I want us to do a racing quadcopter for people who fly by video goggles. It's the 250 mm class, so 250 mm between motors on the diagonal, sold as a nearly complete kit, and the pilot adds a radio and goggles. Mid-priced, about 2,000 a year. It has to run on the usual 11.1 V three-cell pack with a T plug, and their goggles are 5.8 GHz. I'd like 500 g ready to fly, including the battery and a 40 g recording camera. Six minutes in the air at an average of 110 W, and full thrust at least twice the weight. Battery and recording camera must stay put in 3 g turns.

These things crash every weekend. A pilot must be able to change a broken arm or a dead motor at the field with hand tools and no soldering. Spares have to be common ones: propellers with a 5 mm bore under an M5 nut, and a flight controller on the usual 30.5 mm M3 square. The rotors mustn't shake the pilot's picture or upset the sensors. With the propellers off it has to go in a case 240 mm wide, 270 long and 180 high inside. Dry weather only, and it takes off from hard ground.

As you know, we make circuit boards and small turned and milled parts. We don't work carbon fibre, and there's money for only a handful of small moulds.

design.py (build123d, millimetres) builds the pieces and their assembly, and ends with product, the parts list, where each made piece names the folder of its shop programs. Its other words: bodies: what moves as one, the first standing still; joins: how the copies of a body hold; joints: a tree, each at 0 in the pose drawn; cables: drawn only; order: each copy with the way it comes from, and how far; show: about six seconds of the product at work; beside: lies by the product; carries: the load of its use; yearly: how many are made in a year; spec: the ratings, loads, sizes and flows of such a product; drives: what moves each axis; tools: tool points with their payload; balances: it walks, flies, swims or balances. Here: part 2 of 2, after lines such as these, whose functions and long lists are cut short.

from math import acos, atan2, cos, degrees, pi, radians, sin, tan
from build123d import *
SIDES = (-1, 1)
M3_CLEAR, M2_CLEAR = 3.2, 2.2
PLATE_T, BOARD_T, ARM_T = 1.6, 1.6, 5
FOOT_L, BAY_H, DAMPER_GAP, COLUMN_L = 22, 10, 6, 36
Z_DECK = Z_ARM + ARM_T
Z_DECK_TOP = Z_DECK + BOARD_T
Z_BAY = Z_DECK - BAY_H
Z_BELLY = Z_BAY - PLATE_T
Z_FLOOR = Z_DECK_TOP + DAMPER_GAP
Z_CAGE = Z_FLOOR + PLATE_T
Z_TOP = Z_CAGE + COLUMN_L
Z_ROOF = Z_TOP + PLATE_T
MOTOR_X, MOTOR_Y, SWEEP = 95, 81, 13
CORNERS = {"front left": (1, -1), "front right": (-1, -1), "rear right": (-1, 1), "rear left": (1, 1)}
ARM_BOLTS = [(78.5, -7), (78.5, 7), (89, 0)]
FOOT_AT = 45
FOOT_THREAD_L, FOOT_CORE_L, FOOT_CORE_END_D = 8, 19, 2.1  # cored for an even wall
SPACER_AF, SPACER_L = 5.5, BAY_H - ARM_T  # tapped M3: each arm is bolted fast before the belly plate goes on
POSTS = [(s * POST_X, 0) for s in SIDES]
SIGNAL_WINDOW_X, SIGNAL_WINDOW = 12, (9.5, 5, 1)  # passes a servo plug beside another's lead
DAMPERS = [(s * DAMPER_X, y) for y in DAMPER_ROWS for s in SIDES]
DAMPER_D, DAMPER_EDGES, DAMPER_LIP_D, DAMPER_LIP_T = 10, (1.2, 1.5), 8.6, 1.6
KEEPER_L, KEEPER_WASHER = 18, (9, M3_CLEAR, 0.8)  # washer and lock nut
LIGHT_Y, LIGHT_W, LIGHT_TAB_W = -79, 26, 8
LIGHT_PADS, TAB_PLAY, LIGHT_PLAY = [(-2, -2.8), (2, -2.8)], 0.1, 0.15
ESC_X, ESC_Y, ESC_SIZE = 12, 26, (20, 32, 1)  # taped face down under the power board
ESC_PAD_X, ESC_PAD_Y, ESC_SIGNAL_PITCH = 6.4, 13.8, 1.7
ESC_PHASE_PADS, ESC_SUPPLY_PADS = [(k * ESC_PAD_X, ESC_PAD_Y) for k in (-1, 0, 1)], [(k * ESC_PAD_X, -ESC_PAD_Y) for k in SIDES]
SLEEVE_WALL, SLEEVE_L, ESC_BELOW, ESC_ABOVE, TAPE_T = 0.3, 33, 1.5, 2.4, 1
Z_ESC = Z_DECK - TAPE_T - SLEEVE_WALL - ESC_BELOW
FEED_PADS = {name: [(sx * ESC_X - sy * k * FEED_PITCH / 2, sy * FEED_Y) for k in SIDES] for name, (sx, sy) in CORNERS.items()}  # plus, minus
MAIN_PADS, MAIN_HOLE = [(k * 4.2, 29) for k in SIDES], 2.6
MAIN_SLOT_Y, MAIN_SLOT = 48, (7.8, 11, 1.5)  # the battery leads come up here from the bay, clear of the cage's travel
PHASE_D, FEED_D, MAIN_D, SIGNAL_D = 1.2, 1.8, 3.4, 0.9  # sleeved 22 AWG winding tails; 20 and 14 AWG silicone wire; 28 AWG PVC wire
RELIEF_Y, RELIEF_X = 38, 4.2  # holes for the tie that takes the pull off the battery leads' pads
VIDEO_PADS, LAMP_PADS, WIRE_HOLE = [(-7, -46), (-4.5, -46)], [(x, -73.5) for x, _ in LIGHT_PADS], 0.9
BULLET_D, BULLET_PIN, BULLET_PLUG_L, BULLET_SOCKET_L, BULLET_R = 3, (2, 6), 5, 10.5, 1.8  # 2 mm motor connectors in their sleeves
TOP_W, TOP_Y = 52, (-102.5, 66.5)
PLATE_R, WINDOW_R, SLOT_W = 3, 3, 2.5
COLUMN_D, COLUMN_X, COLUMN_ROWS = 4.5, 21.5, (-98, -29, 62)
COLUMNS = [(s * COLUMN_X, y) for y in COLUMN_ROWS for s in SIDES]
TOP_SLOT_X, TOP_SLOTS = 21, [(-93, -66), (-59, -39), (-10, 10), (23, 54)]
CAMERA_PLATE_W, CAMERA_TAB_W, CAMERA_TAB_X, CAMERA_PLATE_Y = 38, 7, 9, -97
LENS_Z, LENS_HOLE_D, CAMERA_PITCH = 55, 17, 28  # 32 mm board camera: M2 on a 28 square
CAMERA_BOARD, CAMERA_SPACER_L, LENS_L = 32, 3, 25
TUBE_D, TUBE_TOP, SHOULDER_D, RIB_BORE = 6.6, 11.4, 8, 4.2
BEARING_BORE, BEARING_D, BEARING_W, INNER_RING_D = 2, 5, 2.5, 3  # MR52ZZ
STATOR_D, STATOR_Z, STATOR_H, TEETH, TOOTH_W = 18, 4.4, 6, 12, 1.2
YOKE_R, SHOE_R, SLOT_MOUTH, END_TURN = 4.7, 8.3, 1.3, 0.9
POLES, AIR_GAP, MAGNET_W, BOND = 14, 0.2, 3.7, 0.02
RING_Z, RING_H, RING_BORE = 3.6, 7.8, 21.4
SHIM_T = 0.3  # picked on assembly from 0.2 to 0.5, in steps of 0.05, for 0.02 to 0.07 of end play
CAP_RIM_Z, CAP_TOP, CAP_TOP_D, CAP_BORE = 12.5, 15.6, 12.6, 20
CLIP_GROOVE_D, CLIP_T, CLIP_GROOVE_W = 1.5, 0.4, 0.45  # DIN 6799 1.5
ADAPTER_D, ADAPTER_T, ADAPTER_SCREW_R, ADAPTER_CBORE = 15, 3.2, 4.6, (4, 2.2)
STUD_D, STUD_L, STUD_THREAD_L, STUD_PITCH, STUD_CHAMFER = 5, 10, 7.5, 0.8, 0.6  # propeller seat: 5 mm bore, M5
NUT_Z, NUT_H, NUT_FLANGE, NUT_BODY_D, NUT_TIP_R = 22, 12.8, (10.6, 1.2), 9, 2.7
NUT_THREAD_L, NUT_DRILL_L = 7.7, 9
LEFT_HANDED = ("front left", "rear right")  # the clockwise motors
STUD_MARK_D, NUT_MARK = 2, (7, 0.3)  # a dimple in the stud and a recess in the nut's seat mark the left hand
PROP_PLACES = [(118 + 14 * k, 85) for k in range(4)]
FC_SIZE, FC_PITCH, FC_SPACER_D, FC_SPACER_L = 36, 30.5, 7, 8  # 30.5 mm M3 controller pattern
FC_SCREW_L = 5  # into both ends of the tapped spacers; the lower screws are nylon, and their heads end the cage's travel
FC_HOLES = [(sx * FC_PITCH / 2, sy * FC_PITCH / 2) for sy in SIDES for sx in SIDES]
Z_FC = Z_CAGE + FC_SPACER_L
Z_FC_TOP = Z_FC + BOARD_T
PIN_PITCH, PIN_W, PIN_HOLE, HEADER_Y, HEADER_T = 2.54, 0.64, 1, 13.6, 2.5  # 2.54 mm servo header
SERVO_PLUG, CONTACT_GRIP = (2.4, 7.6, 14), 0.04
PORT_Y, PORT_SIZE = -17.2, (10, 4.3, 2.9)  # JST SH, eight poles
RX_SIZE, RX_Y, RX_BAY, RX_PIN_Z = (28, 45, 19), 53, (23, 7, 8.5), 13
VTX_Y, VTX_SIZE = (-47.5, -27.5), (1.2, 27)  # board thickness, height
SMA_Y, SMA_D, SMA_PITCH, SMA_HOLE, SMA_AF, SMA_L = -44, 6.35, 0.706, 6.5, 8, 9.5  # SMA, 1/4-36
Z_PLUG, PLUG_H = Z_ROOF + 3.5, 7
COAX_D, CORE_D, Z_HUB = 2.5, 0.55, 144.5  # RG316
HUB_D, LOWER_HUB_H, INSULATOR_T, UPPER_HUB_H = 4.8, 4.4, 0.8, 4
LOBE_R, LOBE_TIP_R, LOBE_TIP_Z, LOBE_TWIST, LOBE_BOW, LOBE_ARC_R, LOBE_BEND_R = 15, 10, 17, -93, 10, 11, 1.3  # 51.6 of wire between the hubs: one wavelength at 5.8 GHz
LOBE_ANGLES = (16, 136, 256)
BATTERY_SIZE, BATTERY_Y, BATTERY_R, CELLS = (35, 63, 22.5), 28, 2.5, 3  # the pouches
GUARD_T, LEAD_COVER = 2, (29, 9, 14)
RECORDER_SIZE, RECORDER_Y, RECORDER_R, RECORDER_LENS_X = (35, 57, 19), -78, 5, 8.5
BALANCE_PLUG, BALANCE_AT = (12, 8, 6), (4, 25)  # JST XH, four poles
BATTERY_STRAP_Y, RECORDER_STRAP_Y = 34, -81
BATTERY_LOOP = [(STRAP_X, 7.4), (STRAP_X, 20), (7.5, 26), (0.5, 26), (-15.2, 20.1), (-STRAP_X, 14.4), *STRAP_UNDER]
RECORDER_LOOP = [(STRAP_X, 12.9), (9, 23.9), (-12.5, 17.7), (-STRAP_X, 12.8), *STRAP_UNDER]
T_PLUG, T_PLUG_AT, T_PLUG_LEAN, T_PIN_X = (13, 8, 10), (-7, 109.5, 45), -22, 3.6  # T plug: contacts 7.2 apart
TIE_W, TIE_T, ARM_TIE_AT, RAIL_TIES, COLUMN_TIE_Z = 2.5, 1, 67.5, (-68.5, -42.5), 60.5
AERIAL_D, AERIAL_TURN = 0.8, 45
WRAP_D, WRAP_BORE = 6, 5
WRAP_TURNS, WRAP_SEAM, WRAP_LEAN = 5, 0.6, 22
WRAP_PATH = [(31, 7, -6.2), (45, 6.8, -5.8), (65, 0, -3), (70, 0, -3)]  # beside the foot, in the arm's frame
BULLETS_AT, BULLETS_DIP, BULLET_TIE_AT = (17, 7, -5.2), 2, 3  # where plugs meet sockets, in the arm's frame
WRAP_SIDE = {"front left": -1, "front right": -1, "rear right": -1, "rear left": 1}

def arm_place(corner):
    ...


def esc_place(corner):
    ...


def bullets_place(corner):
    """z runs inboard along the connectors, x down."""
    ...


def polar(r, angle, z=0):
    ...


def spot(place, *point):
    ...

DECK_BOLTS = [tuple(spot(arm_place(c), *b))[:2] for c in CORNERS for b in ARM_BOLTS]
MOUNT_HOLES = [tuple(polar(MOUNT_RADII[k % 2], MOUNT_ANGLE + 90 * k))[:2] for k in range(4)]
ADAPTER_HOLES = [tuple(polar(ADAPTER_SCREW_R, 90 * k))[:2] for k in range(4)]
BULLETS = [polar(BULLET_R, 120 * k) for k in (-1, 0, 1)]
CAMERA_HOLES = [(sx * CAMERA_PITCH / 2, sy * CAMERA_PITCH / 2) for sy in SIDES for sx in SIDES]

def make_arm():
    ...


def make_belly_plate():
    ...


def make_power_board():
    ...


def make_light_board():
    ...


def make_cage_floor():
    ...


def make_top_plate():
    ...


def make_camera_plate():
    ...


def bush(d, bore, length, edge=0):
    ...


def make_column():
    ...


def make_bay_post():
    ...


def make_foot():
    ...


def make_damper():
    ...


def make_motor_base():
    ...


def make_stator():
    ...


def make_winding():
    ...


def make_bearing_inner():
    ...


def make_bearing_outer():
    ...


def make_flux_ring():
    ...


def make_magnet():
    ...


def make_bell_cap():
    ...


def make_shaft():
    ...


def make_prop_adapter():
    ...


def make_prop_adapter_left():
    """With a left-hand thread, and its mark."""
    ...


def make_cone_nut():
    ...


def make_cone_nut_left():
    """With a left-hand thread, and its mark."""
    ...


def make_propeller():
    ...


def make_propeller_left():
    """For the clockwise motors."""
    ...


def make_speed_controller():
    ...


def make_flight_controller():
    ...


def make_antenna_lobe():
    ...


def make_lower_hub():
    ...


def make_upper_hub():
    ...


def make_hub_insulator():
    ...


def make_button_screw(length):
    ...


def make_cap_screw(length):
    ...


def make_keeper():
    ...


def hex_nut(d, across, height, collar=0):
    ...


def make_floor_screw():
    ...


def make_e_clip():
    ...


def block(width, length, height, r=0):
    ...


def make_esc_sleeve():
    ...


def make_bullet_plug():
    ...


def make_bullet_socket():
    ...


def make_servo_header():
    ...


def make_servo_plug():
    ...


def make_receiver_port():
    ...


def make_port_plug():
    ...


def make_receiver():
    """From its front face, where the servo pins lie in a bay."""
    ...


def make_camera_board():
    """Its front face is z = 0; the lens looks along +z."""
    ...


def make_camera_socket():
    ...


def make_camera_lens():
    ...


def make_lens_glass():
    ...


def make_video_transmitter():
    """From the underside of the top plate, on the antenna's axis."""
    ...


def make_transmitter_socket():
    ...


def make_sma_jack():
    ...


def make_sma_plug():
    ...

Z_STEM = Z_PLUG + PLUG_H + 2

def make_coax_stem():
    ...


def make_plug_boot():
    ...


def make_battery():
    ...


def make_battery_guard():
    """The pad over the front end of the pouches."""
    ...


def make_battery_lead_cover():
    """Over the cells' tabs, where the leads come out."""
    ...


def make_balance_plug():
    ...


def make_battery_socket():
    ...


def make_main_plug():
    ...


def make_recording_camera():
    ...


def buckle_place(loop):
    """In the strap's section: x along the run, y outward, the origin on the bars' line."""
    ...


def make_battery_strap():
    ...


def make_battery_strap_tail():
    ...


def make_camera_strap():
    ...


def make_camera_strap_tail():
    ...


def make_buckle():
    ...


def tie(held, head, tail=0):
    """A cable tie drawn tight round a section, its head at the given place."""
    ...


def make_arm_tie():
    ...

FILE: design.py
RAIL_W = TOP_W / 2 - TOP_SLOT_X - SLOT_W / 2


def make_rail_tie():
    with BuildSketch() as held:
        Rectangle(RAIL_W, PLATE_T + 1.2, align=(Align.CENTER, Align.MAX))
    return tie(held.face(), Location((0, -PLATE_T - 1.2), (0, 0, 180)), 4)


def make_column_tie():
    """Round a column and the aerial beside it."""
    lean = degrees(acos((COLUMN_D - AERIAL_D) / (COLUMN_D + AERIAL_D)))
    with BuildSketch() as held:
        with BuildLine():
            column = CenterArc((0, 0), COLUMN_D / 2, lean, 360 - 2 * lean)
            aerial = CenterArc(((COLUMN_D + AERIAL_D) / 2, 0), AERIAL_D / 2, -lean, 2 * lean)
            Line(column @ 1, aerial @ 0)
            Line(aerial @ 1, column @ 0)
        make_face()
    return tie(held.face(), Location((0, -COLUMN_D / 2), (0, 0, 180)))


def make_relief_tie():
    """Round both battery leads and the strip of board between its holes."""
    with BuildSketch() as held:
        with Locations((0, -BOARD_T)):
            Rectangle(2 * MAIN_D, BOARD_T + MAIN_D, align=(Align.CENTER, Align.MIN))
        fillet(held.vertices().group_by(Axis.Y)[-1], MAIN_D / 2 - 0.1)
    return tie(held.face(), Location((0, MAIN_D)))


def make_bullet_tie():
    """Round a motor's three connectors."""
    with BuildSketch() as held:
        RegularPolygon(BULLET_R, 3)
        offset(amount=BULLET_D / 2)
    return tie(held.face(), Location(polar((BULLET_R + BULLET_D) / 2, 60), (0, 0, -30)))


def wrap_line(side):
    return Edge.make_spline([Vector(x, side * y, z) for x, y, z in WRAP_PATH[:-1]], [Vector(1, 0, 0), Vector(1, 0, 0)])


def make_lead_wrap(side):
    curve = wrap_line(side)
    path = Wire([curve, Edge.make_line(WRAP_PATH[-2], WRAP_PATH[-1])])
    with BuildPart() as wrap:
        with BuildSketch(Plane(curve @ 0, z_dir=curve % 0)):
            Circle(WRAP_D / 2)
            Circle(WRAP_BORE / 2, mode=Mode.SUBTRACT)
        sweep(path=path)
        for t in ((k + 0.6) / WRAP_TURNS for k in range(WRAP_TURNS)):
            with Locations(Plane(curve @ t, x_dir=(curve % t).cross(Vector(0, 0, 1)), z_dir=curve % t).location * Rot(WRAP_LEAN, 0, 0) * Pos(0, 0.3 * WRAP_D)):
                Box(2 * WRAP_D, 1.5 * WRAP_D, WRAP_SEAM, mode=Mode.SUBTRACT)
    return wrap.part


# ================================================================ places
ARMS = [arm_place(c) for c in CORNERS]
MOTORS = [p * Pos(0, 0, ARM_T) for p in ARMS]
ESCS = [esc_place(c) for c in CORNERS]
CONNECTORS = [bullets_place(c) * Pos(at) for c in CORNERS for at in BULLETS]
FLIP, UPRIGHT = Rot(180, 0, 0), Rot(90, 0, 0)
CAMERA = Pos(0, CAMERA_PLATE_Y + CAMERA_SPACER_L, LENS_Z) * UPRIGHT
CAMERA_SOCKET = CAMERA * Pos(13, -4, -BOARD_T) * FLIP
RECEIVER = Pos(0, RX_Y, Z_CAGE + TAPE_T)
OUTPUT_PLUGS = [Pos((k - 2.5) * PIN_PITCH, HEADER_Y, Z_FC_TOP + HEADER_T) for k in range(4)]
CHANNEL_PLUGS = [RECEIVER * Pos((k - 3.5) * PIN_PITCH, RX_BAY[1], RX_PIN_Z) * UPRIGHT for k in range(6)]
PORT_PLUG = Pos(0, PORT_Y, Z_FC_TOP + PORT_SIZE[2] / 2)
VTX_SOCKETS = [Pos(-VTX_SIZE[0] / 2 - 1.7, y, Z_TOP - 3 - VTX_SIZE[1]) for y in (VTX_Y[0] + 4.5, VTX_Y[1] - 4.5)]
HUB = Pos(0, SMA_Y, Z_HUB) * Rot(0, 0, LOBE_ANGLES[0])
BATTERY = Pos(0, BATTERY_Y, Z_ROOF)
RECORDER = Pos(0, RECORDER_Y, Z_ROOF)
BALANCE = Pos(*BALANCE_AT, Z_ROOF + BATTERY_SIZE[2])
T_JOINT = Location(T_PLUG_AT, (T_PLUG_LEAN, 0, 0))
COLUMN_TIE = Location((-COLUMN_X, COLUMN_ROWS[2], COLUMN_TIE_Z), (0, 0, AERIAL_TURN))
Z_KEEPER, Z_WASHER = Z_CAGE + DAMPER_LIP_T, Z_DECK - DAMPER_LIP_T - KEEPER_WASHER[2]
NUT_T = 2.4

if __name__ == "__main__":
    arm, foot, damper, column, spacer, post = make_arm(), make_foot(), make_damper(), make_column(), hex_nut(3, SPACER_AF, SPACER_L), make_bay_post()
    base, stator, winding, cap, ring, magnet, shaft = make_motor_base(), make_stator(), make_winding(), make_bell_cap(), make_flux_ring(), make_magnet(), make_shaft()
    inner, outer, shim, clip = make_bearing_inner(), make_bearing_outer(), bush(INNER_RING_D, 2.05, SHIM_T), make_e_clip()
    adapter, adapter_left, nut, nut_left = make_prop_adapter(), make_prop_adapter_left(), make_cone_nut(), make_cone_nut_left()
    propeller, propeller_left = make_propeller(), make_propeller_left()
    m3x5, m3x6, m3x12, m3x18 = (make_button_screw(n) for n in (FC_SCREW_L, 6, 12, 18))
    m2x4, m2x8 = (make_cap_screw(n) for n in (4, 8))
    lock_nut, m2_nut, keeper, keeper_washer, floor_screw = hex_nut(3, 5.5, NUT_T, 1.6), hex_nut(2, 4, 1.6), make_keeper(), bush(*KEEPER_WASHER), make_floor_screw()
    esc, sleeve, esc_tape = make_speed_controller(), make_esc_sleeve(), block(10, 24, TAPE_T)
    bullet_plug, bullet_socket, bullet_tie = make_bullet_plug(), make_bullet_socket(), make_bullet_tie()
    fc_spacer, camera_spacer = bush(FC_SPACER_D, 3, FC_SPACER_L), bush(4, M2_CLEAR, CAMERA_SPACER_L)
    servo_plug, vtx_socket, lobe, buckle = make_servo_plug(), make_transmitter_socket(), make_antenna_lobe(), make_buckle()
    wrap_a, wrap_b, arm_tie, rail_tie = make_lead_wrap(-1), make_lead_wrap(1), make_arm_tie(), make_rail_tie()
    left = [m for c, m in zip(CORNERS, MOTORS) if c in LEFT_HANDED]
    right = [m for c, m in zip(CORNERS, MOTORS) if c not in LEFT_HANDED]
    seats = [m * Pos(0, 0, z) for m in MOTORS for z in (0, TUBE_TOP - BEARING_W)]
    assembly = Compound(children=[
        Pos(0, 0, Z_BELLY) * make_belly_plate(),  # Belly plate-1
        Pos(0, 0, Z_DECK) * make_power_board(),  # Power board-1
        Pos(0, LIGHT_Y, Z_BAY) * UPRIGHT * make_light_board(),  # Light board-1
        *[p * arm for p in ARMS],  # Arm
        *[p * Pos(FOOT_AT, 0) * foot for p in ARMS],  # Foot
        *[p * Pos(FOOT_AT, 0) * m3x12 for p in MOTORS],  # Foot screw
        *[p * Pos(x, y, -SPACER_L) * spacer for p in ARMS for x, y in ARM_BOLTS],  # Arm spacer
        *[Pos(x, y, Z_DECK_TOP) * m3x18 for x, y in DECK_BOLTS],  # Arm bolt
        *[Pos(x, y, Z_BELLY) * FLIP * lock_nut for x, y in DECK_BOLTS],  # Lock nut
        *[Pos(x, y, Z_BAY) * post for x, y in POSTS],  # Bay post
        *[p * Pos(x, 0) * m3x6 for p in (Pos(0, 0, Z_BELLY) * FLIP, Pos(0, 0, Z_DECK_TOP)) for x, _ in POSTS],  # Post screw
        *[p * esc for p in ESCS],  # Speed controller
        *[p * sleeve for p in ESCS],  # Controller sleeve
        *[p * Pos(0, 0, Z_ESC - Z_DECK) * esc_tape for p in ESCS],  # Controller tape
        *[m * base for m in MOTORS],  # Motor base
        *[m * stator for m in MOTORS],  # Stator
        *[m * winding for m in MOTORS],  # Winding
        *[p * outer for p in seats],  # Bearing outer ring
        *[p * inner for p in seats],  # Bearing inner ring
        *[m * Pos(0, 0, -SHIM_T) * shim for m in MOTORS],  # Shim
        *[m * Pos(0, 0, -SHIM_T - CLIP_T) * clip for m in MOTORS],  # E-clip
        *[m * shaft for m in MOTORS],  # Shaft
        *[m * cap for m in MOTORS],  # Bell cap
        *[m * Pos(0, 0, RING_Z) * ring for m in MOTORS],  # Flux ring
        *[m * Rot(0, 0, 360 / POLES * k) * magnet for m in MOTORS for k in range(0, POLES, 2)],  # Magnet
        *[m * Rot(0, 0, 360 / POLES * k) * magnet for m in MOTORS for k in range(1, POLES, 2)],  # Magnet south
        *[m * Pos(0, 0, CAP_TOP) * adapter for m in right],  # Prop adapter
        *[m * Pos(0, 0, CAP_TOP) * adapter_left for m in left],  # Prop adapter left
        *[m * Pos(x, y, CAP_TOP + ADAPTER_T - ADAPTER_CBORE[1]) * m2x4 for m in MOTORS for x, y in ADAPTER_HOLES],  # Adapter screw
        *[m * Pos(0, 0, NUT_Z) * Rot(0, 0, 130) * nut for m in right],  # Cone nut
        *[m * Pos(0, 0, NUT_Z) * Rot(0, 0, 120) * nut_left for m in left],  # Cone nut left
        *[p * Pos(x, y) * FLIP * m2x8 for p in ARMS for x, y in MOUNT_HOLES],  # Motor screw
        *[p * bullet_plug for p in CONNECTORS],  # Bullet plug
        *[p * bullet_socket for p in CONNECTORS],  # Bullet socket
        *[bullets_place(c) * Pos(0, 0, BULLET_TIE_AT) * bullet_tie for c in CORNERS],  # Bullet tie
        *[arm_place(c) * wrap_a for c in CORNERS if WRAP_SIDE[c] < 0],  # Lead wrap
        *[arm_place(c) * wrap_b for c in CORNERS if WRAP_SIDE[c] > 0],  # Lead wrap mirrored
        *[p * Plane.YZ.offset(ARM_TIE_AT).location * arm_tie for p in ARMS],  # Arm tie
        *[Pos(x, y, Z_DECK_TOP) * damper for x, y in DAMPERS],  # Damper
        *[Pos(x, y, Z_KEEPER) * keeper for x, y in DAMPERS],  # Keeper screw
        *[Pos(x, y, Z_WASHER) * keeper_washer for x, y in DAMPERS],  # Keeper washer
        *[Pos(x, y, Z_WASHER) * FLIP * lock_nut for x, y in DAMPERS],  # Keeper nut
        Pos(0, 0, Z_FLOOR) * make_cage_floor(),  # Cage floor-1
        Pos(0, 0, Z_TOP) * make_top_plate(),  # Top plate-1
        *[Pos(x, y, Z_CAGE) * column for x, y in COLUMNS],  # Column
        *[Pos(x, y, z) * turn * m3x6 for z, turn in ((Z_FLOOR, FLIP), (Z_ROOF, Rot())) for x, y in COLUMNS],  # Column screw
        *[Pos(x, y, Z_CAGE) * fc_spacer for x, y in FC_HOLES],  # Nylon spacer
        *[Pos(x, y, Z_FC_TOP) * m3x5 for x, y in FC_HOLES],  # Spacer screw
        *[Pos(x, y, Z_FLOOR) * FLIP * floor_screw for x, y in FC_HOLES],  # Floor screw
        Pos(0, 0, Z_FC) * make_flight_controller(),  # Flight controller-1
        Pos(0, 0, Z_FC_TOP) * make_servo_header(),  # Servo header-1
        Pos(0, PORT_Y, Z_FC_TOP) * make_receiver_port(),  # Receiver port-1
        PORT_PLUG * make_port_plug(),  # Port plug-1
        *[p * servo_plug for p in OUTPUT_PLUGS + CHANNEL_PLUGS],  # Servo plug
        RECEIVER * make_receiver(),  # Receiver-1
        Pos(0, RX_Y + 20, Z_CAGE) * block(26, 38, TAPE_T),  # Receiver tape-1
        Pos(0, CAMERA_PLATE_Y, Z_CAGE) * UPRIGHT * make_camera_plate(),  # Camera plate-1
        CAMERA * make_camera_board(),  # Camera board-1
        CAMERA_SOCKET * make_camera_socket(),  # Camera socket-1
        CAMERA * make_camera_lens(),  # Camera lens-1
        CAMERA * Pos(0, 0, LENS_L - 2) * make_lens_glass(),  # Camera glass-1
        *[CAMERA * Pos(x, y) * camera_spacer for x, y in CAMERA_HOLES],  # Camera spacer
        *[CAMERA * Pos(x, y, CAMERA_SPACER_L + PLATE_T) * m2x8 for x, y in CAMERA_HOLES],  # Camera screw
        *[CAMERA * Pos(x, y, -BOARD_T) * FLIP * m2_nut for x, y in CAMERA_HOLES],  # Camera nut
        Pos(0, SMA_Y, Z_TOP) * make_video_transmitter(),  # Video transmitter-1
        *[p * vtx_socket for p in VTX_SOCKETS],  # Transmitter socket
        Pos(0, SMA_Y, Z_TOP) * make_sma_jack(),  # SMA jack-1
        Pos(0, SMA_Y, Z_ROOF) * hex_nut(SMA_D, SMA_AF, 2),  # SMA nut-1
        Pos(0, SMA_Y, Z_PLUG) * make_sma_plug(),  # SMA plug-1
        Pos(0, SMA_Y, Z_STEM) * make_coax_stem(),  # Coax stem-1
        Pos(0, SMA_Y, Z_STEM) * make_plug_boot(),  # Plug boot-1
        HUB * FLIP * bush(3.1, COAX_D, 13.5),  # Hub sleeve-1
        HUB * make_lower_hub(),  # Lower hub-1
        HUB * Pos(0, 0, LOWER_HUB_H) * make_hub_insulator(),  # Hub insulator-1
        HUB * Pos(0, 0, LOWER_HUB_H + INSULATOR_T) * Rot(0, 0, LOBE_TWIST) * make_upper_hub(),  # Upper hub-1
        *[Pos(0, SMA_Y, Z_HUB) * Rot(0, 0, a) * lobe for a in LOBE_ANGLES],  # Antenna lobe
        BATTERY * make_battery(),  # Battery-1
        BATTERY * Pos(0, -BATTERY_SIZE[1] / 2) * make_battery_guard(),  # Battery guard-1
        BATTERY * Pos(0, BATTERY_SIZE[1] / 2) * make_battery_lead_cover(),  # Battery lead cover-1
        BALANCE * make_balance_plug(),  # Balance plug-1
        T_JOINT * make_battery_socket(),  # Battery socket-1
        T_JOINT * make_main_plug(),  # Main plug-1
        RECORDER * make_recording_camera(),  # Recording camera-1
        RECORDER * Pos(RECORDER_LENS_X, -RECORDER_SIZE[1] / 2 - 0.5, RECORDER_SIZE[2] / 2) * UPRIGHT * make_lens_glass(),  # Recorder glass-1
        Pos(0, BATTERY_STRAP_Y, Z_ROOF) * make_battery_strap(),  # Battery strap-1
        Pos(0, BATTERY_STRAP_Y, Z_ROOF) * make_battery_strap_tail(),  # Battery strap tail-1
        Pos(0, BATTERY_STRAP_Y, Z_ROOF) * UPRIGHT * buckle_place(BATTERY_LOOP) * buckle,  # Battery buckle-1
        Pos(0, RECORDER_STRAP_Y, Z_ROOF) * make_camera_strap(),  # Camera strap-1
        Pos(0, RECORDER_STRAP_Y, Z_ROOF) * make_camera_strap_tail(),  # Camera strap tail-1
        Pos(0, RECORDER_STRAP_Y, Z_ROOF) * UPRIGHT * buckle_place(RECORDER_LOOP) * buckle,  # Camera buckle-1
        *[Pos((TOP_W - RAIL_W) / 2, y, Z_ROOF) * UPRIGHT * rail_tie for y in RAIL_TIES],  # Rail tie
        COLUMN_TIE * make_column_tie(),  # Column tie-1
        Pos(0, RELIEF_Y, Z_DECK_TOP) * UPRIGHT * make_relief_tie(),  # Relief tie-1
        *[Pos(at) * Rot(0, 0, 90) * propeller for at in PROP_PLACES[:2]],  # Propeller
        *[Pos(at) * Rot(0, 0, 90) * propeller_left for at in PROP_PLACES[2:]],  # Propeller left
    ])


# ================================================================ wiring
def wire(d, colour, points, start, end):
    """A lead through points; it leaves along start and arrives along end."""
    points = [Vector(p) for p in points]
    ways = [Vector(start), *((b - a).normalized() + (c - b).normalized() for a, b, c in zip(points, points[1:], points[2:])), Vector(end)]
    tidy = lambda v: [round(c, 2) for c in v]
    return {"d": d, "finish": f"{colour} plastic", "through": [["frame", tidy(p), tidy(w.normalized())] for p, w in zip(points, ways)]}


def shifted(points, by):
    return [Vector(p) + Vector(by) for p in points]


UP, DOWN, AHEAD, ASTERN = (0, 0, 1), (0, 0, -1), (0, -1, 0), (0, 1, 0)


def abreast(points, by):
    """The same way, moved to its left."""
    points = [Vector(p) for p in points]
    ways = [b - a for a, b in zip(points[:1] + points, points[1:] + points[-1:])]
    return [p + Vector(UP).cross(way).normalized() * by for p, way in zip(points, ways)]


def phase_leads(corner):
    """From the winding out under the base's rim, down through the arm and round to the plugs; from the sockets along the wrap and in between the spacers."""
    (sx, sy), place, hand = CORNERS[corner], arm_place(corner), WRAP_SIDE[corner]
    curve, inward, z, joint = wrap_line(hand), sx * sy, -WRAP_D / 2, bullets_place(corner)
    along = spot(joint, 0, 0, 1) - joint.position
    for k, at in zip((-1, 0, 1), BULLETS):
        on_arm = shifted([(6.6, 0, ARM_T + STATOR_Z - END_TURN), (10.4, 0, ARM_T + 1.1), (17, 0, ARM_T + 1.6), (23, 0, ARM_T + 1.6),
                          (25.9, 0, 5.4), (27.1, 0, 2.5), (25.9, 0, -0.4), (22, 0, -2)], (0, -1.3 * k))
        loop = [(12, -1.3 * k - hand, -3.4), (7.5 - 1.3 * k * hand, hand * 3, -4 - at.X / 2)]
        yield wire(PHASE_D, "black", [spot(place, *p) for p in on_arm + loop] + [spot(joint, at.X, at.Y, -BULLET_PLUG_L)], spot(place, 1, 0, -1.6) - place.position, along)
        run = abreast([*(curve @ (t / 6) for t in range(7)), WRAP_PATH[-1], (78.5, 0, z), (84, inward * 4, z), (87.5, inward * 10.5, z + 0.5), (89, inward * 14, z + 1.5)], 1.3 * k)
        pad = Vector(sx * (ESC_X + k * inward * ESC_PAD_X), sy * (ESC_Y + ESC_PAD_Y), Z_ESC - ESC_SIZE[2] - PHASE_D / 2)
        mouth = Vector(sx * (ESC_X + k * inward * 4), sy * (ESC_Y + SLEEVE_L / 2 + 1), pad.Z - 0.4)
        yield wire(PHASE_D, "black", [spot(joint, at.X, at.Y, BULLET_SOCKET_L), *(spot(place, *p) for p in run), mouth, pad], along, (0, -sy, 0))


def controller_leads(number, corner):
    (sx, sy), place, z = CORNERS[corner], esc_place(corner), Z_ESC - ESC_SIZE[2]
    for colour, pad, (x, y) in zip(("red", "black"), ESC_SUPPLY_PADS, FEED_PADS[corner]):
        start = spot(place, *pad, ESC_SIZE[2] + FEED_D / 2)
        yield wire(FEED_D, colour, [start, (start.X, sy * 9.5, start.Z - 0.2), ((start.X + x) / 2, y + sy * 0.8, start.Z + 1.4), (x, y, Z_DECK)], (0, -sy, 0), UP)
    top = spot(OUTPUT_PLUGS[number], 0, 0, SERVO_PLUG[2])
    for k, colour in zip((-1, 0, 1), ("white", "#7a1420", "black")):
        if k == 0 and number:  # only the first regulator feeds the flight controller
            continue
        start, lane = spot(place, k * ESC_SIGNAL_PITCH, -ESC_PAD_Y, ESC_SIZE[2] + SIGNAL_D / 2), top.X + 0.3 * k
        x = sx * (SIGNAL_WINDOW_X - 1) - k * sy
        yield wire(SIGNAL_D, colour, [start, (sx * ESC_X - k * sy, sy * 6, z - 0.8), (x, sy * 1.2, Z_DECK + 0.5),
                                      (sx * 7 - k * sy, 3 + sy, Z_CAGE - 1), (lane, 13, Z_CAGE + 2.6 - 0.5 * sy + 0.3 * k), (lane, 25, Z_CAGE + 4 - k), (lane, 32 - k, 52),
                                      (top.X, 25 - k, top.Z + 2 - k), (top.X, 18.5 + 1.2 * k, top.Z + 4.4 - k), top + Vector(0, k * PIN_PITCH)], (0, -sy, 0), DOWN)


def receiver_leads():
    """Ground, 5 V and six channels."""
    ends = [spot(CHANNEL_PLUGS[0], 0, k * PIN_PITCH, SERVO_PLUG[2]) for k in (-1, 0)] + [spot(p, 0, PIN_PITCH, SERVO_PLUG[2]) for p in CHANNEL_PLUGS]
    z = PORT_PLUG.position.Z
    for k, (colour, end) in enumerate(zip(("black", "red", "white", "#5a7fa0", "#b5a93c", "#4f7d4a", "#b5a93c", "#4f7d4a"), ends)):
        x = k - 3.5
        yield wire(SIGNAL_D, colour, [(x, PORT_Y - 2, z), (x, PORT_Y - 6, z + 5), (3 + x, -20, 60), (8 + x, -10, 65), (11.5 + x, 3, 60), (12.5 + x, 17, 51),
                                      (10 + x, 29 - 0.5 * x, 46.5), (end.X + 4, 38.5 - 0.3 * x, (47 + end.Z) / 2), end], AHEAD, ASTERN)


def battery_leads():
    rear, lean = BATTERY_Y + BATTERY_SIZE[1] / 2 + LEAD_COVER[1], spot(T_JOINT, 0, 0, -1) - T_JOINT.position
    low = Z_DECK_TOP + MAIN_D / 2
    in_bay = [(68, 19.6), (58, 20.6), (MAIN_SLOT_Y + 0.4, Z_DECK + BOARD_T / 2), (RELIEF_Y + 5, low + 0.1), (RELIEF_Y + 1, low), (RELIEF_Y - 2, low)]
    for k, colour, (x, y) in zip(SIDES, ("#d8382c", "black"), MAIN_PADS):
        yield wire(MAIN_D, colour, [(9 + 1.8 * k, rear, 84), (2 + 2 * k, 88, 85), (-6 + 2.4 * k, 106, 80), (-8 + 2.8 * k, 116, 67), spot(T_JOINT, k * T_PIN_X, 0, T_PLUG[2])], ASTERN, lean)
        yield wire(MAIN_D, colour, [spot(T_JOINT, k * T_PIN_X, 0, -T_PLUG[2]), (-4 + 2.6 * k, 97, 28.5), (1.9 * k, 80, 22),
                                    *[(k * MAIN_D / 2, *at) for at in in_bay], (x, y, low)], lean, AHEAD)
    for k, colour in enumerate(("#d8382c", "black", "black", "black")):
        end = spot(BALANCE, (k - 1.5) * 2.5, BALANCE_PLUG[1] / 2, BALANCE_PLUG[2] / 2)
        yield wire(1.4, colour, [(-11 + 1.5 * k, rear, 87), (-11.5 + 1.5 * k, rear + 11 - k, 93), (-12 + 1.6 * k, rear - 1, 99), (-9 + 2 * k, 52, 99), (end.X - 2, 40, end.Z), end], ASTERN, AHEAD)


def video_leads():
    camera, feed = (p.position for p in VTX_SOCKETS)
    for k, colour, (x, y) in zip(SIDES, ("red", "black"), VIDEO_PADS):
        yield wire(SIGNAL_D, colour, [(x, y, Z_DECK_TOP), (x, y + 3, Z_FLOOR - 1), (x + 1, y + 10 + k, Z_CAGE - 1), feed + Vector(0, k)], UP, UP)  # slack for the dampers
    for k, colour in zip(SIDES, ("red", "black")):
        yield wire(SIGNAL_D, colour, [spot(CAMERA_SOCKET, 0, 2 + k, 4.5), (12, -74, 48 - k), (9 + k, -60, 40), (2 + k, -48, 38), camera + Vector(0, 1.5 * k)], ASTERN, UP)
    rail = Vector((TOP_W - RAIL_W) / 2, 0, Z_TOP - 0.6)
    yield wire(SIGNAL_D, "#c9b52e", [spot(CAMERA_SOCKET, 0, -1, 4.5), (15, -76, 56), (22, -74.5, 67.5), *[rail + Vector(0, y + dy) for y in RAIL_TIES for dy in (-2, 2)],
                                     (17, -35, 64), (9, -39, 44), (3, -42, 38), camera], ASTERN, UP)
    for colour, (x, y), (_, z) in zip(("red", "black"), LAMP_PADS, LIGHT_PADS):
        yield wire(SIGNAL_D, colour, [(x, y, Z_DECK), (x, y + 2, Z_BAY + 4.5), (x, y - 0.5, Z_BAY + 1.5), (x, LIGHT_Y, Z_BAY + BAY_H / 2 + z)], DOWN, AHEAD)


def receiver_aerials():
    rear = RX_Y + RX_SIZE[1]
    yield wire(AERIAL_D, "light grey", [(8, rear, 48), (13, rear + 11, 58), (18, rear, 69.5), (COLUMN_X + 1, COLUMN_ROWS[2] + 3, 69)], ASTERN, AHEAD)
    tied = [spot(COLUMN_TIE, (COLUMN_D + AERIAL_D) / 2, 0, k * TIE_W / 2) for k in (-2, -1, 1, 2)]
    yield wire(AERIAL_D, "dark grey", [(-11, rear, 50), (-14, rear + 5, 57), (-17, rear - 3, 66), (-19, 80, 58), (-19.5, 68, 54.5), *tied,
                                       (-18.2, 63.2, 66.5), (-16.5, 58, 69.5), (-15, 49, 70.5)], ASTERN, AHEAD)


# ================================================================ product
def copies(name, *numbers):
    return [f"{name}-{n}" for n in numbers]


def share(name, each, index):
    """The copies of a piece that belong to one of several like units."""
    return copies(name, *range(each * index + 1, each * (index + 1) + 1))


def handed(name, index):
    return f"{name}{' left' * (list(CORNERS)[index] in LEFT_HANDED)}-{index // 2 + 1}"


def put(what, way=None, travel=20, **more):
    return {"put": [what] if isinstance(what, str) else what, **({"from": list(way), "travel": travel} if way else {}), **more}


def one_by_one(names, way, travel=20):
    return [put(name, way, travel) for name in names]


def made(name, material, finish, **more):
    return {name: {"folder": name.lower().replace(" ", "_"), "material": material, "finish": finish, **more}}


def bought(name, what, finish=None, material=None, grams=None, **more):
    given = {"bought": what, "finish": finish, "material": material, "grams": grams, **more}
    return {name: {k: v for k, v in given.items() if v is not None}}


def thread(male, d, pitch, z0, z1, **more):
    return {"male": male, "d": d, "pitch": pitch, "from": [0, 0, z0], "to": [0, 0, z1], **more}


def magnets(i):
    return [*share("Magnet", POLES // 2, i), *share("Magnet south", POLES // 2, i)]


def rotor_copies(i):
    return [f"Bell cap-{i + 1}", f"Flux ring-{i + 1}", f"Shaft-{i + 1}", f"E-clip-{i + 1}", handed("Prop adapter", i), handed("Cone nut", i),
            *magnets(i), *share("Adapter screw", 4, i), *share("Bearing inner ring", 2, i), f"Shim-{i + 1}"]


def motor_joins(i):
    n = i + 1
    return [[f"Stator-{n}", f"Motor base-{n}", "glue"], [f"Flux ring-{n}", f"Bell cap-{n}", "glue"], [f"Shaft-{n}", f"Bell cap-{n}", "press"],
            [f"E-clip-{n}", f"Shaft-{n}", "snap"], *[[m, f"Flux ring-{n}", "glue"] for m in magnets(i)],
            *[[b, f"Motor base-{n}", "press"] for b in share("Bearing outer ring", 2, i)],
            *[[b, f"Shaft-{n}", "press"] for b in share("Bearing inner ring", 2, i)]]  # a push fit by hand; the balls, not drawn, hold these rings


def arm_steps(i):
    n, (low, high) = i + 1, zip(share("Bearing outer ring", 2, i), share("Bearing inner ring", 2, i))
    # The finished rotor is spun and balanced with a dab of putty between its magnets
    rotor = [put(f"Bell cap-{n}"), put(f"Shaft-{n}", DOWN), put(f"Flux ring-{n}", DOWN), put(share("Magnet", POLES // 2, i), DOWN), put(share("Magnet south", POLES // 2, i), DOWN),
             put(handed("Prop adapter", i), UP), put(share("Adapter screw", 4, i), UP)]
    motor = [put(f"Motor base-{n}"), put(list(low), DOWN), put(list(high), UP), put([f"Stator-{n}", f"Winding-{n}"], UP),
             put(f"@rotor {n}", UP, 30), put(f"Shim-{n}", DOWN), put(f"E-clip-{n}", [round(c, 4) for c in spot(ARMS[i], -1, 0) - ARMS[i].position])]
    arm = [put(f"Arm-{n}"), put(f"@motor {n}", UP), put(share("Motor screw", 4, i), DOWN), put(f"Foot-{n}", DOWN), put(f"Foot screw-{n}", UP)]
    return [{"group": f"{name} {n}", "steps": steps} for name, steps in (("rotor", rotor), ("motor", motor), ("arm", arm))]

def arm_fitting(i):
    """The arm goes up on its three bolts and the tapped spacers clamp it; its motor is then plugged in."""
    joint = CONNECTORS[3 * i]
    outboard = [round(c, 4) for c in spot(joint, 0, 0, -1) - joint.position]
    return [put(share("Arm bolt", 3, i), UP), put(f"@arm {i + 1}", DOWN, 40), put(share("Arm spacer", 3, i), DOWN),
            *one_by_one(copies("Bullet socket", 3 * i + 1, 3 * i + 3, 3 * i + 2), DOWN), *one_by_one(share("Bullet plug", 3, i), outboard, 7)]


FOUR, LAMINATE, ALUMINIUM = range(1, 5), "FR4", "aluminium 6061-T6"
PROPELLERS = [*copies("Propeller", 1, 2), *copies("Propeller left", 1, 2)]
WRAPS = [*copies("Lead wrap", 1, 2, 3), "Lead wrap mirrored-1"]
STATOR_UNIT, BEARING_UNIT = "wound stator 1806, 12 teeth, 2300 rpm/V, 12 A", "ball bearing MR52ZZ 2 x 5 x 2.5"
CAMERA_UNIT, VTX_UNIT = "board camera 1/3 inch CCD 700 TVL, 2.6 mm lens, 12 V 1 W", "video transmitter 5.8 GHz 40 channels, 12 V 2.5 W"
PIGTAIL_UNIT, BATTERY_UNIT = "RG316 coaxial pigtail with SMA plug", "lithium-polymer battery 3S 11.1 V 1500 mAh 35C"
RECORDER_UNIT, STRAP_UNIT = "recording camera 1080p with its own cell", "hook-and-loop cinch strap 20 x %d"
STUD_THREAD, NUT_THREAD = (True, STUD_D, STUD_PITCH, ADAPTER_T + STUD_L, ADAPTER_T + STUD_L - STUD_THREAD_L), (False, STUD_D, STUD_PITCH)

product = {
    "name": "250 mm FPV racing quadcopter",
    "yearly": 2000,
    "pieces": {
        **made("Arm", LAMINATE, "#363835 plastic"),
        **made("Belly plate", LAMINATE, "#18181a plastic"),
        **made("Cage floor", LAMINATE, "#18181a plastic"),
        **made("Top plate", LAMINATE, "#18181a plastic"),
        **made("Camera plate", LAMINATE, "#18181a plastic"),
        **made("Power board", "FR4", "black plastic"),
        **made("Light board", "FR4", "white plastic"),
        **made("Speed controller", "FR4", "green plastic"),
        **made("Flight controller", "FR4", "white plastic"),
        **made("Foot", "PA6", "black plastic", threads=[thread(False, 3, 0.5, 0, -FOOT_THREAD_L)]),
        **made("Damper", "silicone", "#3d9fe0 plastic"),
        **made("Column", ALUMINIUM, "aluminium"),
        **made("Bay post", ALUMINIUM, "aluminium"),
        **made("Motor base", ALUMINIUM, "aluminium"),
        **made("Bell cap", ALUMINIUM, "aluminium"),
        **made("Flux ring", "mild steel S235", "blackened steel"),
        **made("Shaft", "stainless steel 420", "stainless steel"),
        **made("Prop adapter", ALUMINIUM, "aluminium", threads=[thread(*STUD_THREAD)]),
        **made("Prop adapter left", ALUMINIUM, "aluminium", threads=[thread(*STUD_THREAD, hand="left")]),
        **made("Cone nut", ALUMINIUM, "aluminium", threads=[thread(*NUT_THREAD, 0, NUT_THREAD_L)]),
        **made("Cone nut left", ALUMINIUM, "aluminium", threads=[thread(*NUT_THREAD, NUT_MARK[1], NUT_THREAD_L, hand="left")]),
        **made("Propeller", "PA6", "black plastic"),
        **made("Propeller left", "PA6", "black plastic"),
        **made("Antenna lobe", "copper", "copper", flexible=True),
        **made("Lower hub", "brass C360", "brass"),
        **made("Upper hub", "brass C360", "brass"),
        **made("Hub insulator", "PTFE", "white plastic"),
        # Stator and winding are sold as one; so are the parts of each unit below that share a name.
        **bought("Stator", STATOR_UNIT, "steel", "electrical steel M270-35A", 4.5),
        **bought("Winding", STATOR_UNIT, "copper", "copper", 3),
        **bought("Magnet", "arc magnet N45SH 6 x 3.7 x 1.5, north pole inside", "nickel", "neodymium", 0.24),
        **bought("Magnet south", "arc magnet N45SH 6 x 3.7 x 1.5, south pole inside", "nickel", "neodymium", 0.24),
        **bought("Bearing outer ring", BEARING_UNIT, "steel", "bearing steel 100Cr6", 0.14),
        **bought("Bearing inner ring", BEARING_UNIT, "steel", "bearing steel 100Cr6", 0.06),
        **bought("Shim", "shim washer 2 x 3 x 0.3", "brass", "brass C260"),
        **bought("E-clip", "DIN6799 1.5"),
        **bought("Adapter screw", "ISO4762 M2x4", "blackened steel"),
        **bought("Motor screw", "ISO4762 M2x8", "blackened steel"),
        **bought("Camera screw", "ISO4762 M2x8", "blackened steel"),
        **bought("Camera nut", "ISO4032 M2"),
        **bought("Spacer screw", "ISO7380 M3x5", "blackened steel"),
        **bought("Floor screw", "nylon screw M3 x 5", "black plastic", "PA6", threads=[thread(True, 3, 0.5, 0, -FC_SCREW_L)]),
        **bought("Post screw", "ISO7380 M3x6", "blackened steel"),
        **bought("Column screw", "ISO7380 M3x6", "blackened steel"),
        **bought("Foot screw", "ISO7380 M3x12", "blackened steel"),
        **bought("Arm bolt", "ISO7380 M3x18", "blackened steel"),
        **bought("Arm spacer", "hexagon spacer M3 x 5, tapped through", "aluminium", ALUMINIUM, threads=[thread(False, 3, 0.5, 0, SPACER_L)]),
        **bought("Lock nut", "ISO10511 M3"),
        **bought("Keeper screw", "nylon screw M3 x 18", "white plastic", "PA6", threads=[thread(True, 3, 0.5, 0, -KEEPER_L)]),
        **bought("Keeper washer", "nylon washer 3.2 x 9 x 0.8", "white plastic", "PA6"),
        # Run up to the rubber; its undersize collar holds it there without preload.
        **bought("Keeper nut", "all-nylon self-locking nut M3", "black plastic", "PA6", threads=[thread(False, 3, 0.5, 0, NUT_T)]),
        **bought("Nylon spacer", "nylon spacer 7 x 8, tapped M3", "white plastic", "PA6", threads=[thread(False, 3, 0.5, 0, FC_SPACER_L)]),
        **bought("Camera spacer", "nylon spacer 4 x 2.2 x 3", "black plastic", "PA6"),
        **bought("Controller sleeve", "adhesive-lined heat-shrink sleeve, 33 long", "black plastic", "PVC", flexible=True),
        **bought("Controller tape", "double-sided foam tape 10 x 24 x 1", "dark grey plastic", "foam"),
        **bought("Receiver tape", "double-sided foam tape 26 x 38 x 1", "black plastic", "foam"),
        **bought("Bullet plug", "2 mm bullet plug 20 A, sleeved", "black plastic", "brass C360", 0.2),
        **bought("Bullet socket", "2 mm bullet socket 20 A, sleeved", "black plastic", "brass C360", 0.25),
        **bought("Servo header", "pin header 3 x 6, 2.54 mm", "black plastic", "PBT-GF30", 1.2),
        **bought("Servo plug", "servo plug, 3 poles, 2.54 mm", "black plastic", "PA6", 0.3),
        **bought("Receiver port", "JST SH socket SM08B-SRSS-TB", "#efe8d2 plastic", "PA6", 0.2),
        **bought("Port plug", "JST SH plug SHR-08V-S", "white plastic", "PA6", 0.1),
        **bought("Receiver", "radio receiver 2.4 GHz, 7 channels, 5 V 0.2 W", "#1c1d1e plastic", "ABS", 14),
        **bought("Camera board", CAMERA_UNIT, "#1f7a55 plastic", "FR4", 6),
        **bought("Camera socket", CAMERA_UNIT, "#efe8d2 plastic", "PA6", 0.3),
        **bought("Camera lens", CAMERA_UNIT, "#18181a plastic", "ABS", 7),
        **bought("Camera glass", CAMERA_UNIT, "#2c313a plastic", "glass", 0.2),
        **bought("Video transmitter", VTX_UNIT, "#b9bbb4 plastic", "FR4", 7),
        **bought("Transmitter socket", VTX_UNIT, "#efe8d2 plastic", "PA6", 0.3),
        **bought("SMA jack", VTX_UNIT, "brass", "brass C360", 2, threads=[thread(True, SMA_D, SMA_PITCH, SMA_L, 0)]),
        **bought("SMA nut", "SMA panel nut 1/4-36", "brass", "brass C360", threads=[thread(False, SMA_D, SMA_PITCH, 0, 2)]),
        **bought("SMA plug", PIGTAIL_UNIT, "brass", "brass C360", 2.5, threads=[thread(False, SMA_D, SMA_PITCH, 0, Z_TOP + SMA_L - Z_PLUG)]),
        **bought("Coax stem", PIGTAIL_UNIT, "#e3b09a plastic", "copper", 1),
        **bought("Plug boot", PIGTAIL_UNIT, "black plastic", "PVC", 0.1),
        **bought("Hub sleeve", "heat-shrink sleeve 3 x 13.5", "black plastic", "PVC", flexible=True),
        **bought("Battery", BATTERY_UNIT, "#e4e5e6 plastic", "lithium-polymer pouches", 118),
        **bought("Battery guard", BATTERY_UNIT, "#c0303a plastic", "PVC", 2),
        **bought("Battery lead cover", BATTERY_UNIT, "#e6dcdc plastic", "PVC", 3),
        **bought("Balance plug", "JST XH plug, 4 poles", "white plastic", "PA6", 0.5),
        **bought("Battery socket", "T plug socket 50 A", "#9c2f2c plastic", "PA6", 2.5),
        **bought("Main plug", "T plug 50 A", "#9c2f2c plastic", "PA6", 2.5),
        **bought("Recording camera", RECORDER_UNIT, "#222324 plastic", "ABS", 39),
        **bought("Recorder glass", RECORDER_UNIT, "#2c313a plastic", "glass", 0.2),
        **bought("Battery strap", STRAP_UNIT % 250, "#24348c fabric", "fabric", 2),
        **bought("Battery strap tail", STRAP_UNIT % 250, "#232425 fabric", "fabric", 1),
        **bought("Battery buckle", STRAP_UNIT % 250, "black plastic", "acetal (POM)", 0.4),
        **bought("Camera strap", STRAP_UNIT % 200, "#24348c fabric", "fabric", 2),
        **bought("Camera strap tail", STRAP_UNIT % 200, "#232425 fabric", "fabric", 1),
        **bought("Camera buckle", STRAP_UNIT % 200, "black plastic", "acetal (POM)", 0.4),
        **bought("Lead wrap", "spiral cable wrap 6 mm", "black plastic", "HDPE", flexible=True),
        **bought("Lead wrap mirrored", "spiral cable wrap, 6 mm", "black plastic", "HDPE", flexible=True),
        **bought("Arm tie", "cable tie 2.5 x 100", "black plastic", "PA6", flexible=True),
        **bought("Bullet tie", "cable tie 2.5 x 50", "black plastic", "PA6", flexible=True),
        **bought("Rail tie", "cable tie 2.5 x 60", "black plastic", "PA6", flexible=True),
        **bought("Column tie", "cable tie 2.5 x 80", "black plastic", "PA6", flexible=True),
        **bought("Relief tie", "cable tie 2.5 x 70", "black plastic", "PA6", flexible=True),
    },
    "bodies": {"frame": ["Belly plate-1"], **{f"{c} rotor": rotor_copies(i) for i, c in enumerate(CORNERS)}},
    "joins": [
        *[join for i in range(4) for join in motor_joins(i)],
        *[[f"Damper-{n}", plate, "snap"] for n in FOUR for plate in ("Power board-1", "Cage floor-1")],
        *[[f"Controller sleeve-{n}", f"Speed controller-{n}", "glue"] for n in FOUR],
        *[[f"Controller tape-{n}", other, "glue"] for n in FOUR for other in (f"Controller sleeve-{n}", "Power board-1")],
        *[[f"Arm tie-{n}", other, "tie"] for n in FOUR for other in (f"Arm-{n}", WRAPS[n - 1])],
        *[[f"Bullet tie-{i + 1}", socket, "tie"] for i in range(4) for socket in share("Bullet socket", 3, i)],
        *[["Receiver tape-1", other, "glue"] for other in ("Receiver-1", "Cage floor-1")],
        *[[part, "Flight controller-1", "solder"] for part in ("Servo header-1", "Receiver port-1")],
        # Plugs hold by their spring contacts and pull out by hand
        ["Port plug-1", "Receiver port-1", "press"], ["Main plug-1", "Battery socket-1", "press"],
        *[[f"Bullet plug-{n}", f"Bullet socket-{n}", "press"] for n in range(1, 13)],
        *[[f"Servo plug-{n}", "Servo header-1" if n in FOUR else "Receiver-1", "press"] for n in range(1, 11)],
        ["Camera glass-1", "Camera lens-1", "glue"], ["Camera lens-1", "Camera board-1", "glue"],
        ["Hub sleeve-1", "Coax stem-1", "crimp"],  # shrunk on by heat
        *[[part, "Coax stem-1", "solder"] for part in ("Lower hub-1", "Upper hub-1")],
        *[[lobe, part, "solder"] for lobe in copies("Antenna lobe", 1, 2, 3) for part in ("Lower hub-1", "Upper hub-1")],
        # The straps are cinched through their buckles and close by hook and loop
        *[["Battery strap-1", other, "tie"] for other in ("Top plate-1", "Battery-1", "Balance plug-1")],
        *[["Camera strap-1", other, "tie"] for other in ("Top plate-1", "Recording camera-1")],
        *[[t, "Top plate-1", "tie"] for t in copies("Rail tie", 1, 2)],
        ["Column tie-1", "Column-5", "tie"], ["Relief tie-1", "Power board-1", "tie"],
        *[[part, "Battery-1", "glue"] for part in ("Battery guard-1", "Battery lead cover-1")],  # under the pack's shrink film
        ["Camera socket-1", "Camera board-1", "solder"], ["Recorder glass-1", "Recording camera-1", "glue"],
        *[[part, "Video transmitter-1", "solder"] for part in ("SMA jack-1", *copies("Transmitter socket", 1, 2))],
    ],
    "joints": [{"name": c, "type": "hinge", "on": "frame", "moves": f"{c} rotor", "at": [sx * MOTOR_X, sy * MOTOR_Y, Z_DECK], "axis": list(UP)} for c, (sx, sy) in CORNERS.items()],
    # 2300 rpm/V is 4.15 mN m/A: 8 A running, 12 A peak, 25,500 rpm unloaded at 11.1 V.
    # At 20,000 rpm a propeller takes 0.032 N m and lifts 3.5 N: 14 N in all, 2.5 times the weight.
    "drives": [{"joint": c, "by": [f"Stator-{n}", f"Flux ring-{n}"], "rated": 0.033, "peak": 0.05, "speed": 25500 * 6, "brake": False} for n, c in enumerate(CORNERS, 1)],
    "tools": [{"on": "Top plate-1", "at": [0, RECORDER_Y, Z_ROOF], "payload_kg": 0.04}],
    "balances": True,
    "beside": PROPELLERS,  # supplied loose; each goes under the nut of its hand
    # Rails
    #   11.1 V (12.6 full), 48 A peak: battery, T plug, 14 AWG pair, power board. Pulling the T plug cuts everything.
    #     Like all flight packs it has no protection board: every branch is fused on the power board, and a buzzer there
    #     calls the pilot down under 10.5 V (3.5 V a cell). Nothing cuts a motor in the air for low voltage.
    #   11.1 V, 12 A each, fused at 15 A: power board, 20 AWG pairs, four speed controllers.
    #   11.1 V, 0.3 A, fused and filtered: power board, video transmitter, and from there the pilot's camera.
    #   11.1 V, 60 mA, fused: power board with the series resistor, light board. The same 1 A fuse covers the buzzer (30 mA) and the spare lamp outlets.
    #   5 V, 2 A: regulator of the front left speed controller, servo lead, flight controller, receiver lead, receiver.
    #     USB may feed flight controller and receiver instead; a diode keeps it out of the servo leads and the battery rail.
    #   3.3 V, 60 mA: regulator on the flight controller, for its processor and its gyroscope and accelerometer.
    # Loads and signals
    #   Each motor: three phase leads with 2 mm connectors from its speed controller, which senses the idle phase; no brake, no encoder.
    #   Each speed controller: throttle and ground from outputs 1 to 4 (front left, front right, rear right, rear left).
    #   Receiver: six channels to the flight controller's front port; its failsafe cuts the throttle.
    #   Pilot's camera: yellow video lead to the transmitter, SMA and coaxial stem to the antenna.
    "cables": [*[lead for n, c in enumerate(CORNERS) for lead in (*phase_leads(c), *controller_leads(n, c))],
               *receiver_leads(), *battery_leads(), *video_leads(), *receiver_aerials()],
    "order": [
        *[group for i in range(4) for group in arm_steps(i)],
        *[{"group": f"controller {n}", "steps": [put(f"Speed controller-{n}"), put(f"Controller sleeve-{n}", ASTERN, 30)]} for n in FOUR],
        {"group": "controller", "steps": [put("Flight controller-1"), put("Servo header-1", UP), put("Receiver port-1", UP), put("Port plug-1", AHEAD)]},
        {"group": "cage", "steps": [put("Cage floor-1"), put(copies("Damper", *FOUR), DOWN), put(copies("Column", *range(1, 7)), UP), put(share("Column screw", 6, 0), DOWN),
                                    put(copies("Nylon spacer", *FOUR), UP), put(copies("Floor screw", *FOUR), DOWN), put("@controller", UP, 40), put(copies("Spacer screw", *FOUR), UP, 30)]},
        {"group": "receiver", "steps": [put("Receiver-1"), *one_by_one(copies("Servo plug", *range(5, 11)), AHEAD)]},
        {"group": "camera", "steps": [put("Camera plate-1"), put(copies("Camera screw", *FOUR), AHEAD), put(copies("Camera spacer", *FOUR), ASTERN),
                                      put(["Camera board-1", "Camera socket-1", "Camera lens-1", "Camera glass-1"], ASTERN, 35), put(copies("Camera nut", *FOUR), ASTERN)]},
        {"group": "roof", "steps": [put("Top plate-1"), put(["Video transmitter-1", "SMA jack-1", *copies("Transmitter socket", 1, 2)], DOWN), put("SMA nut-1", UP)]},
        {"group": "antenna", "steps": [put(["SMA plug-1", "Coax stem-1", "Plug boot-1"]), put("Hub sleeve-1", UP, 30), put("Lower hub-1", UP), put("Hub insulator-1", UP),
                                       put("Upper hub-1", UP), put(copies("Antenna lobe", 1, 2, 3), in_place="opened")]},
        # All that is wired hangs from the power board and is soldered with the bay open; the belly plate closes it and carries no lead.
        put("Power board-1"), put("Relief tie-1", in_place="tied"), put(copies("Bay post", 1, 2), DOWN), put(share("Post screw", 2, 1), UP),
        put(copies("Controller tape", *FOUR), DOWN), *one_by_one([f"@controller {n}" for n in FOUR], DOWN),
        *[step for i in range(4) for step in arm_fitting(i)],
        put(WRAPS, in_place="wound"), put(copies("Arm tie", *FOUR) + copies("Bullet tie", *FOUR), in_place="tied"),
        put("@cage", UP, 40), put(copies("Keeper screw", *FOUR), UP, 45), put(copies("Keeper washer", *FOUR), DOWN), put(copies("Keeper nut", *FOUR), DOWN),
        put("Light board-1", DOWN), put("Belly plate-1", DOWN, 30), put(share("Post screw", 2, 0), DOWN), put(share("Lock nut", 12, 0), DOWN),
        *one_by_one(copies("Servo plug", *FOUR), UP, 30),
        put("Receiver tape-1", UP, 40), put("@receiver", UP, 40), put("@camera", UP, 45),
        put("@roof", UP, 45), put(share("Column screw", 6, 1), UP), put("@antenna", UP),
        put([*copies("Rail tie", 1, 2), "Column tie-1"], in_place="tied"),
        put(["Battery-1", "Battery guard-1", "Battery lead cover-1"], UP, 30), put("Balance plug-1", UP), put(["Recording camera-1", "Recorder glass-1"], UP, 30),
        *[step for what in ("Battery", "Camera") for step in (put(f"{what} buckle-1", (1, 0, 0)), put([f"{what} strap-1", f"{what} strap tail-1"], in_place="threaded"))],
        put([handed("Cone nut", i) for i in range(4)], UP),
        put("Main plug-1", ASTERN, 30), put("Battery socket-1", [0, round(-sin(radians(T_PLUG_LEAN)), 4), round(cos(radians(T_PLUG_LEAN)), 4)]),
        put(PROPELLERS, UP),
    ],
    "show": [{"light": True, "seconds": 0.6},
             *[{"move": {c: -360 if c in LEFT_HANDED else 360}, "seconds": 0.6} for c in CORNERS],
             {"move": {c: -2880 if c in LEFT_HANDED else 2880 for c in CORNERS}, "seconds": 3, "steady": True}],
    "carries": [{"on": ["Top plate-1"], "newtons": 5}],  # battery and recording camera at 3 g
    "spec": {"grams": 500, "volts": 11.1, "watts": 110, "run_hours": 0.1,
             "mates": [["Prop adapter-1", "M5"], ["Flight controller-1", "holes 30.5"]],
             "loads": [{"on": f"Motor base-{n}", "newtons": 4.4, "way": list(UP)} for n in FOUR]},  # a quarter over full thrust
}
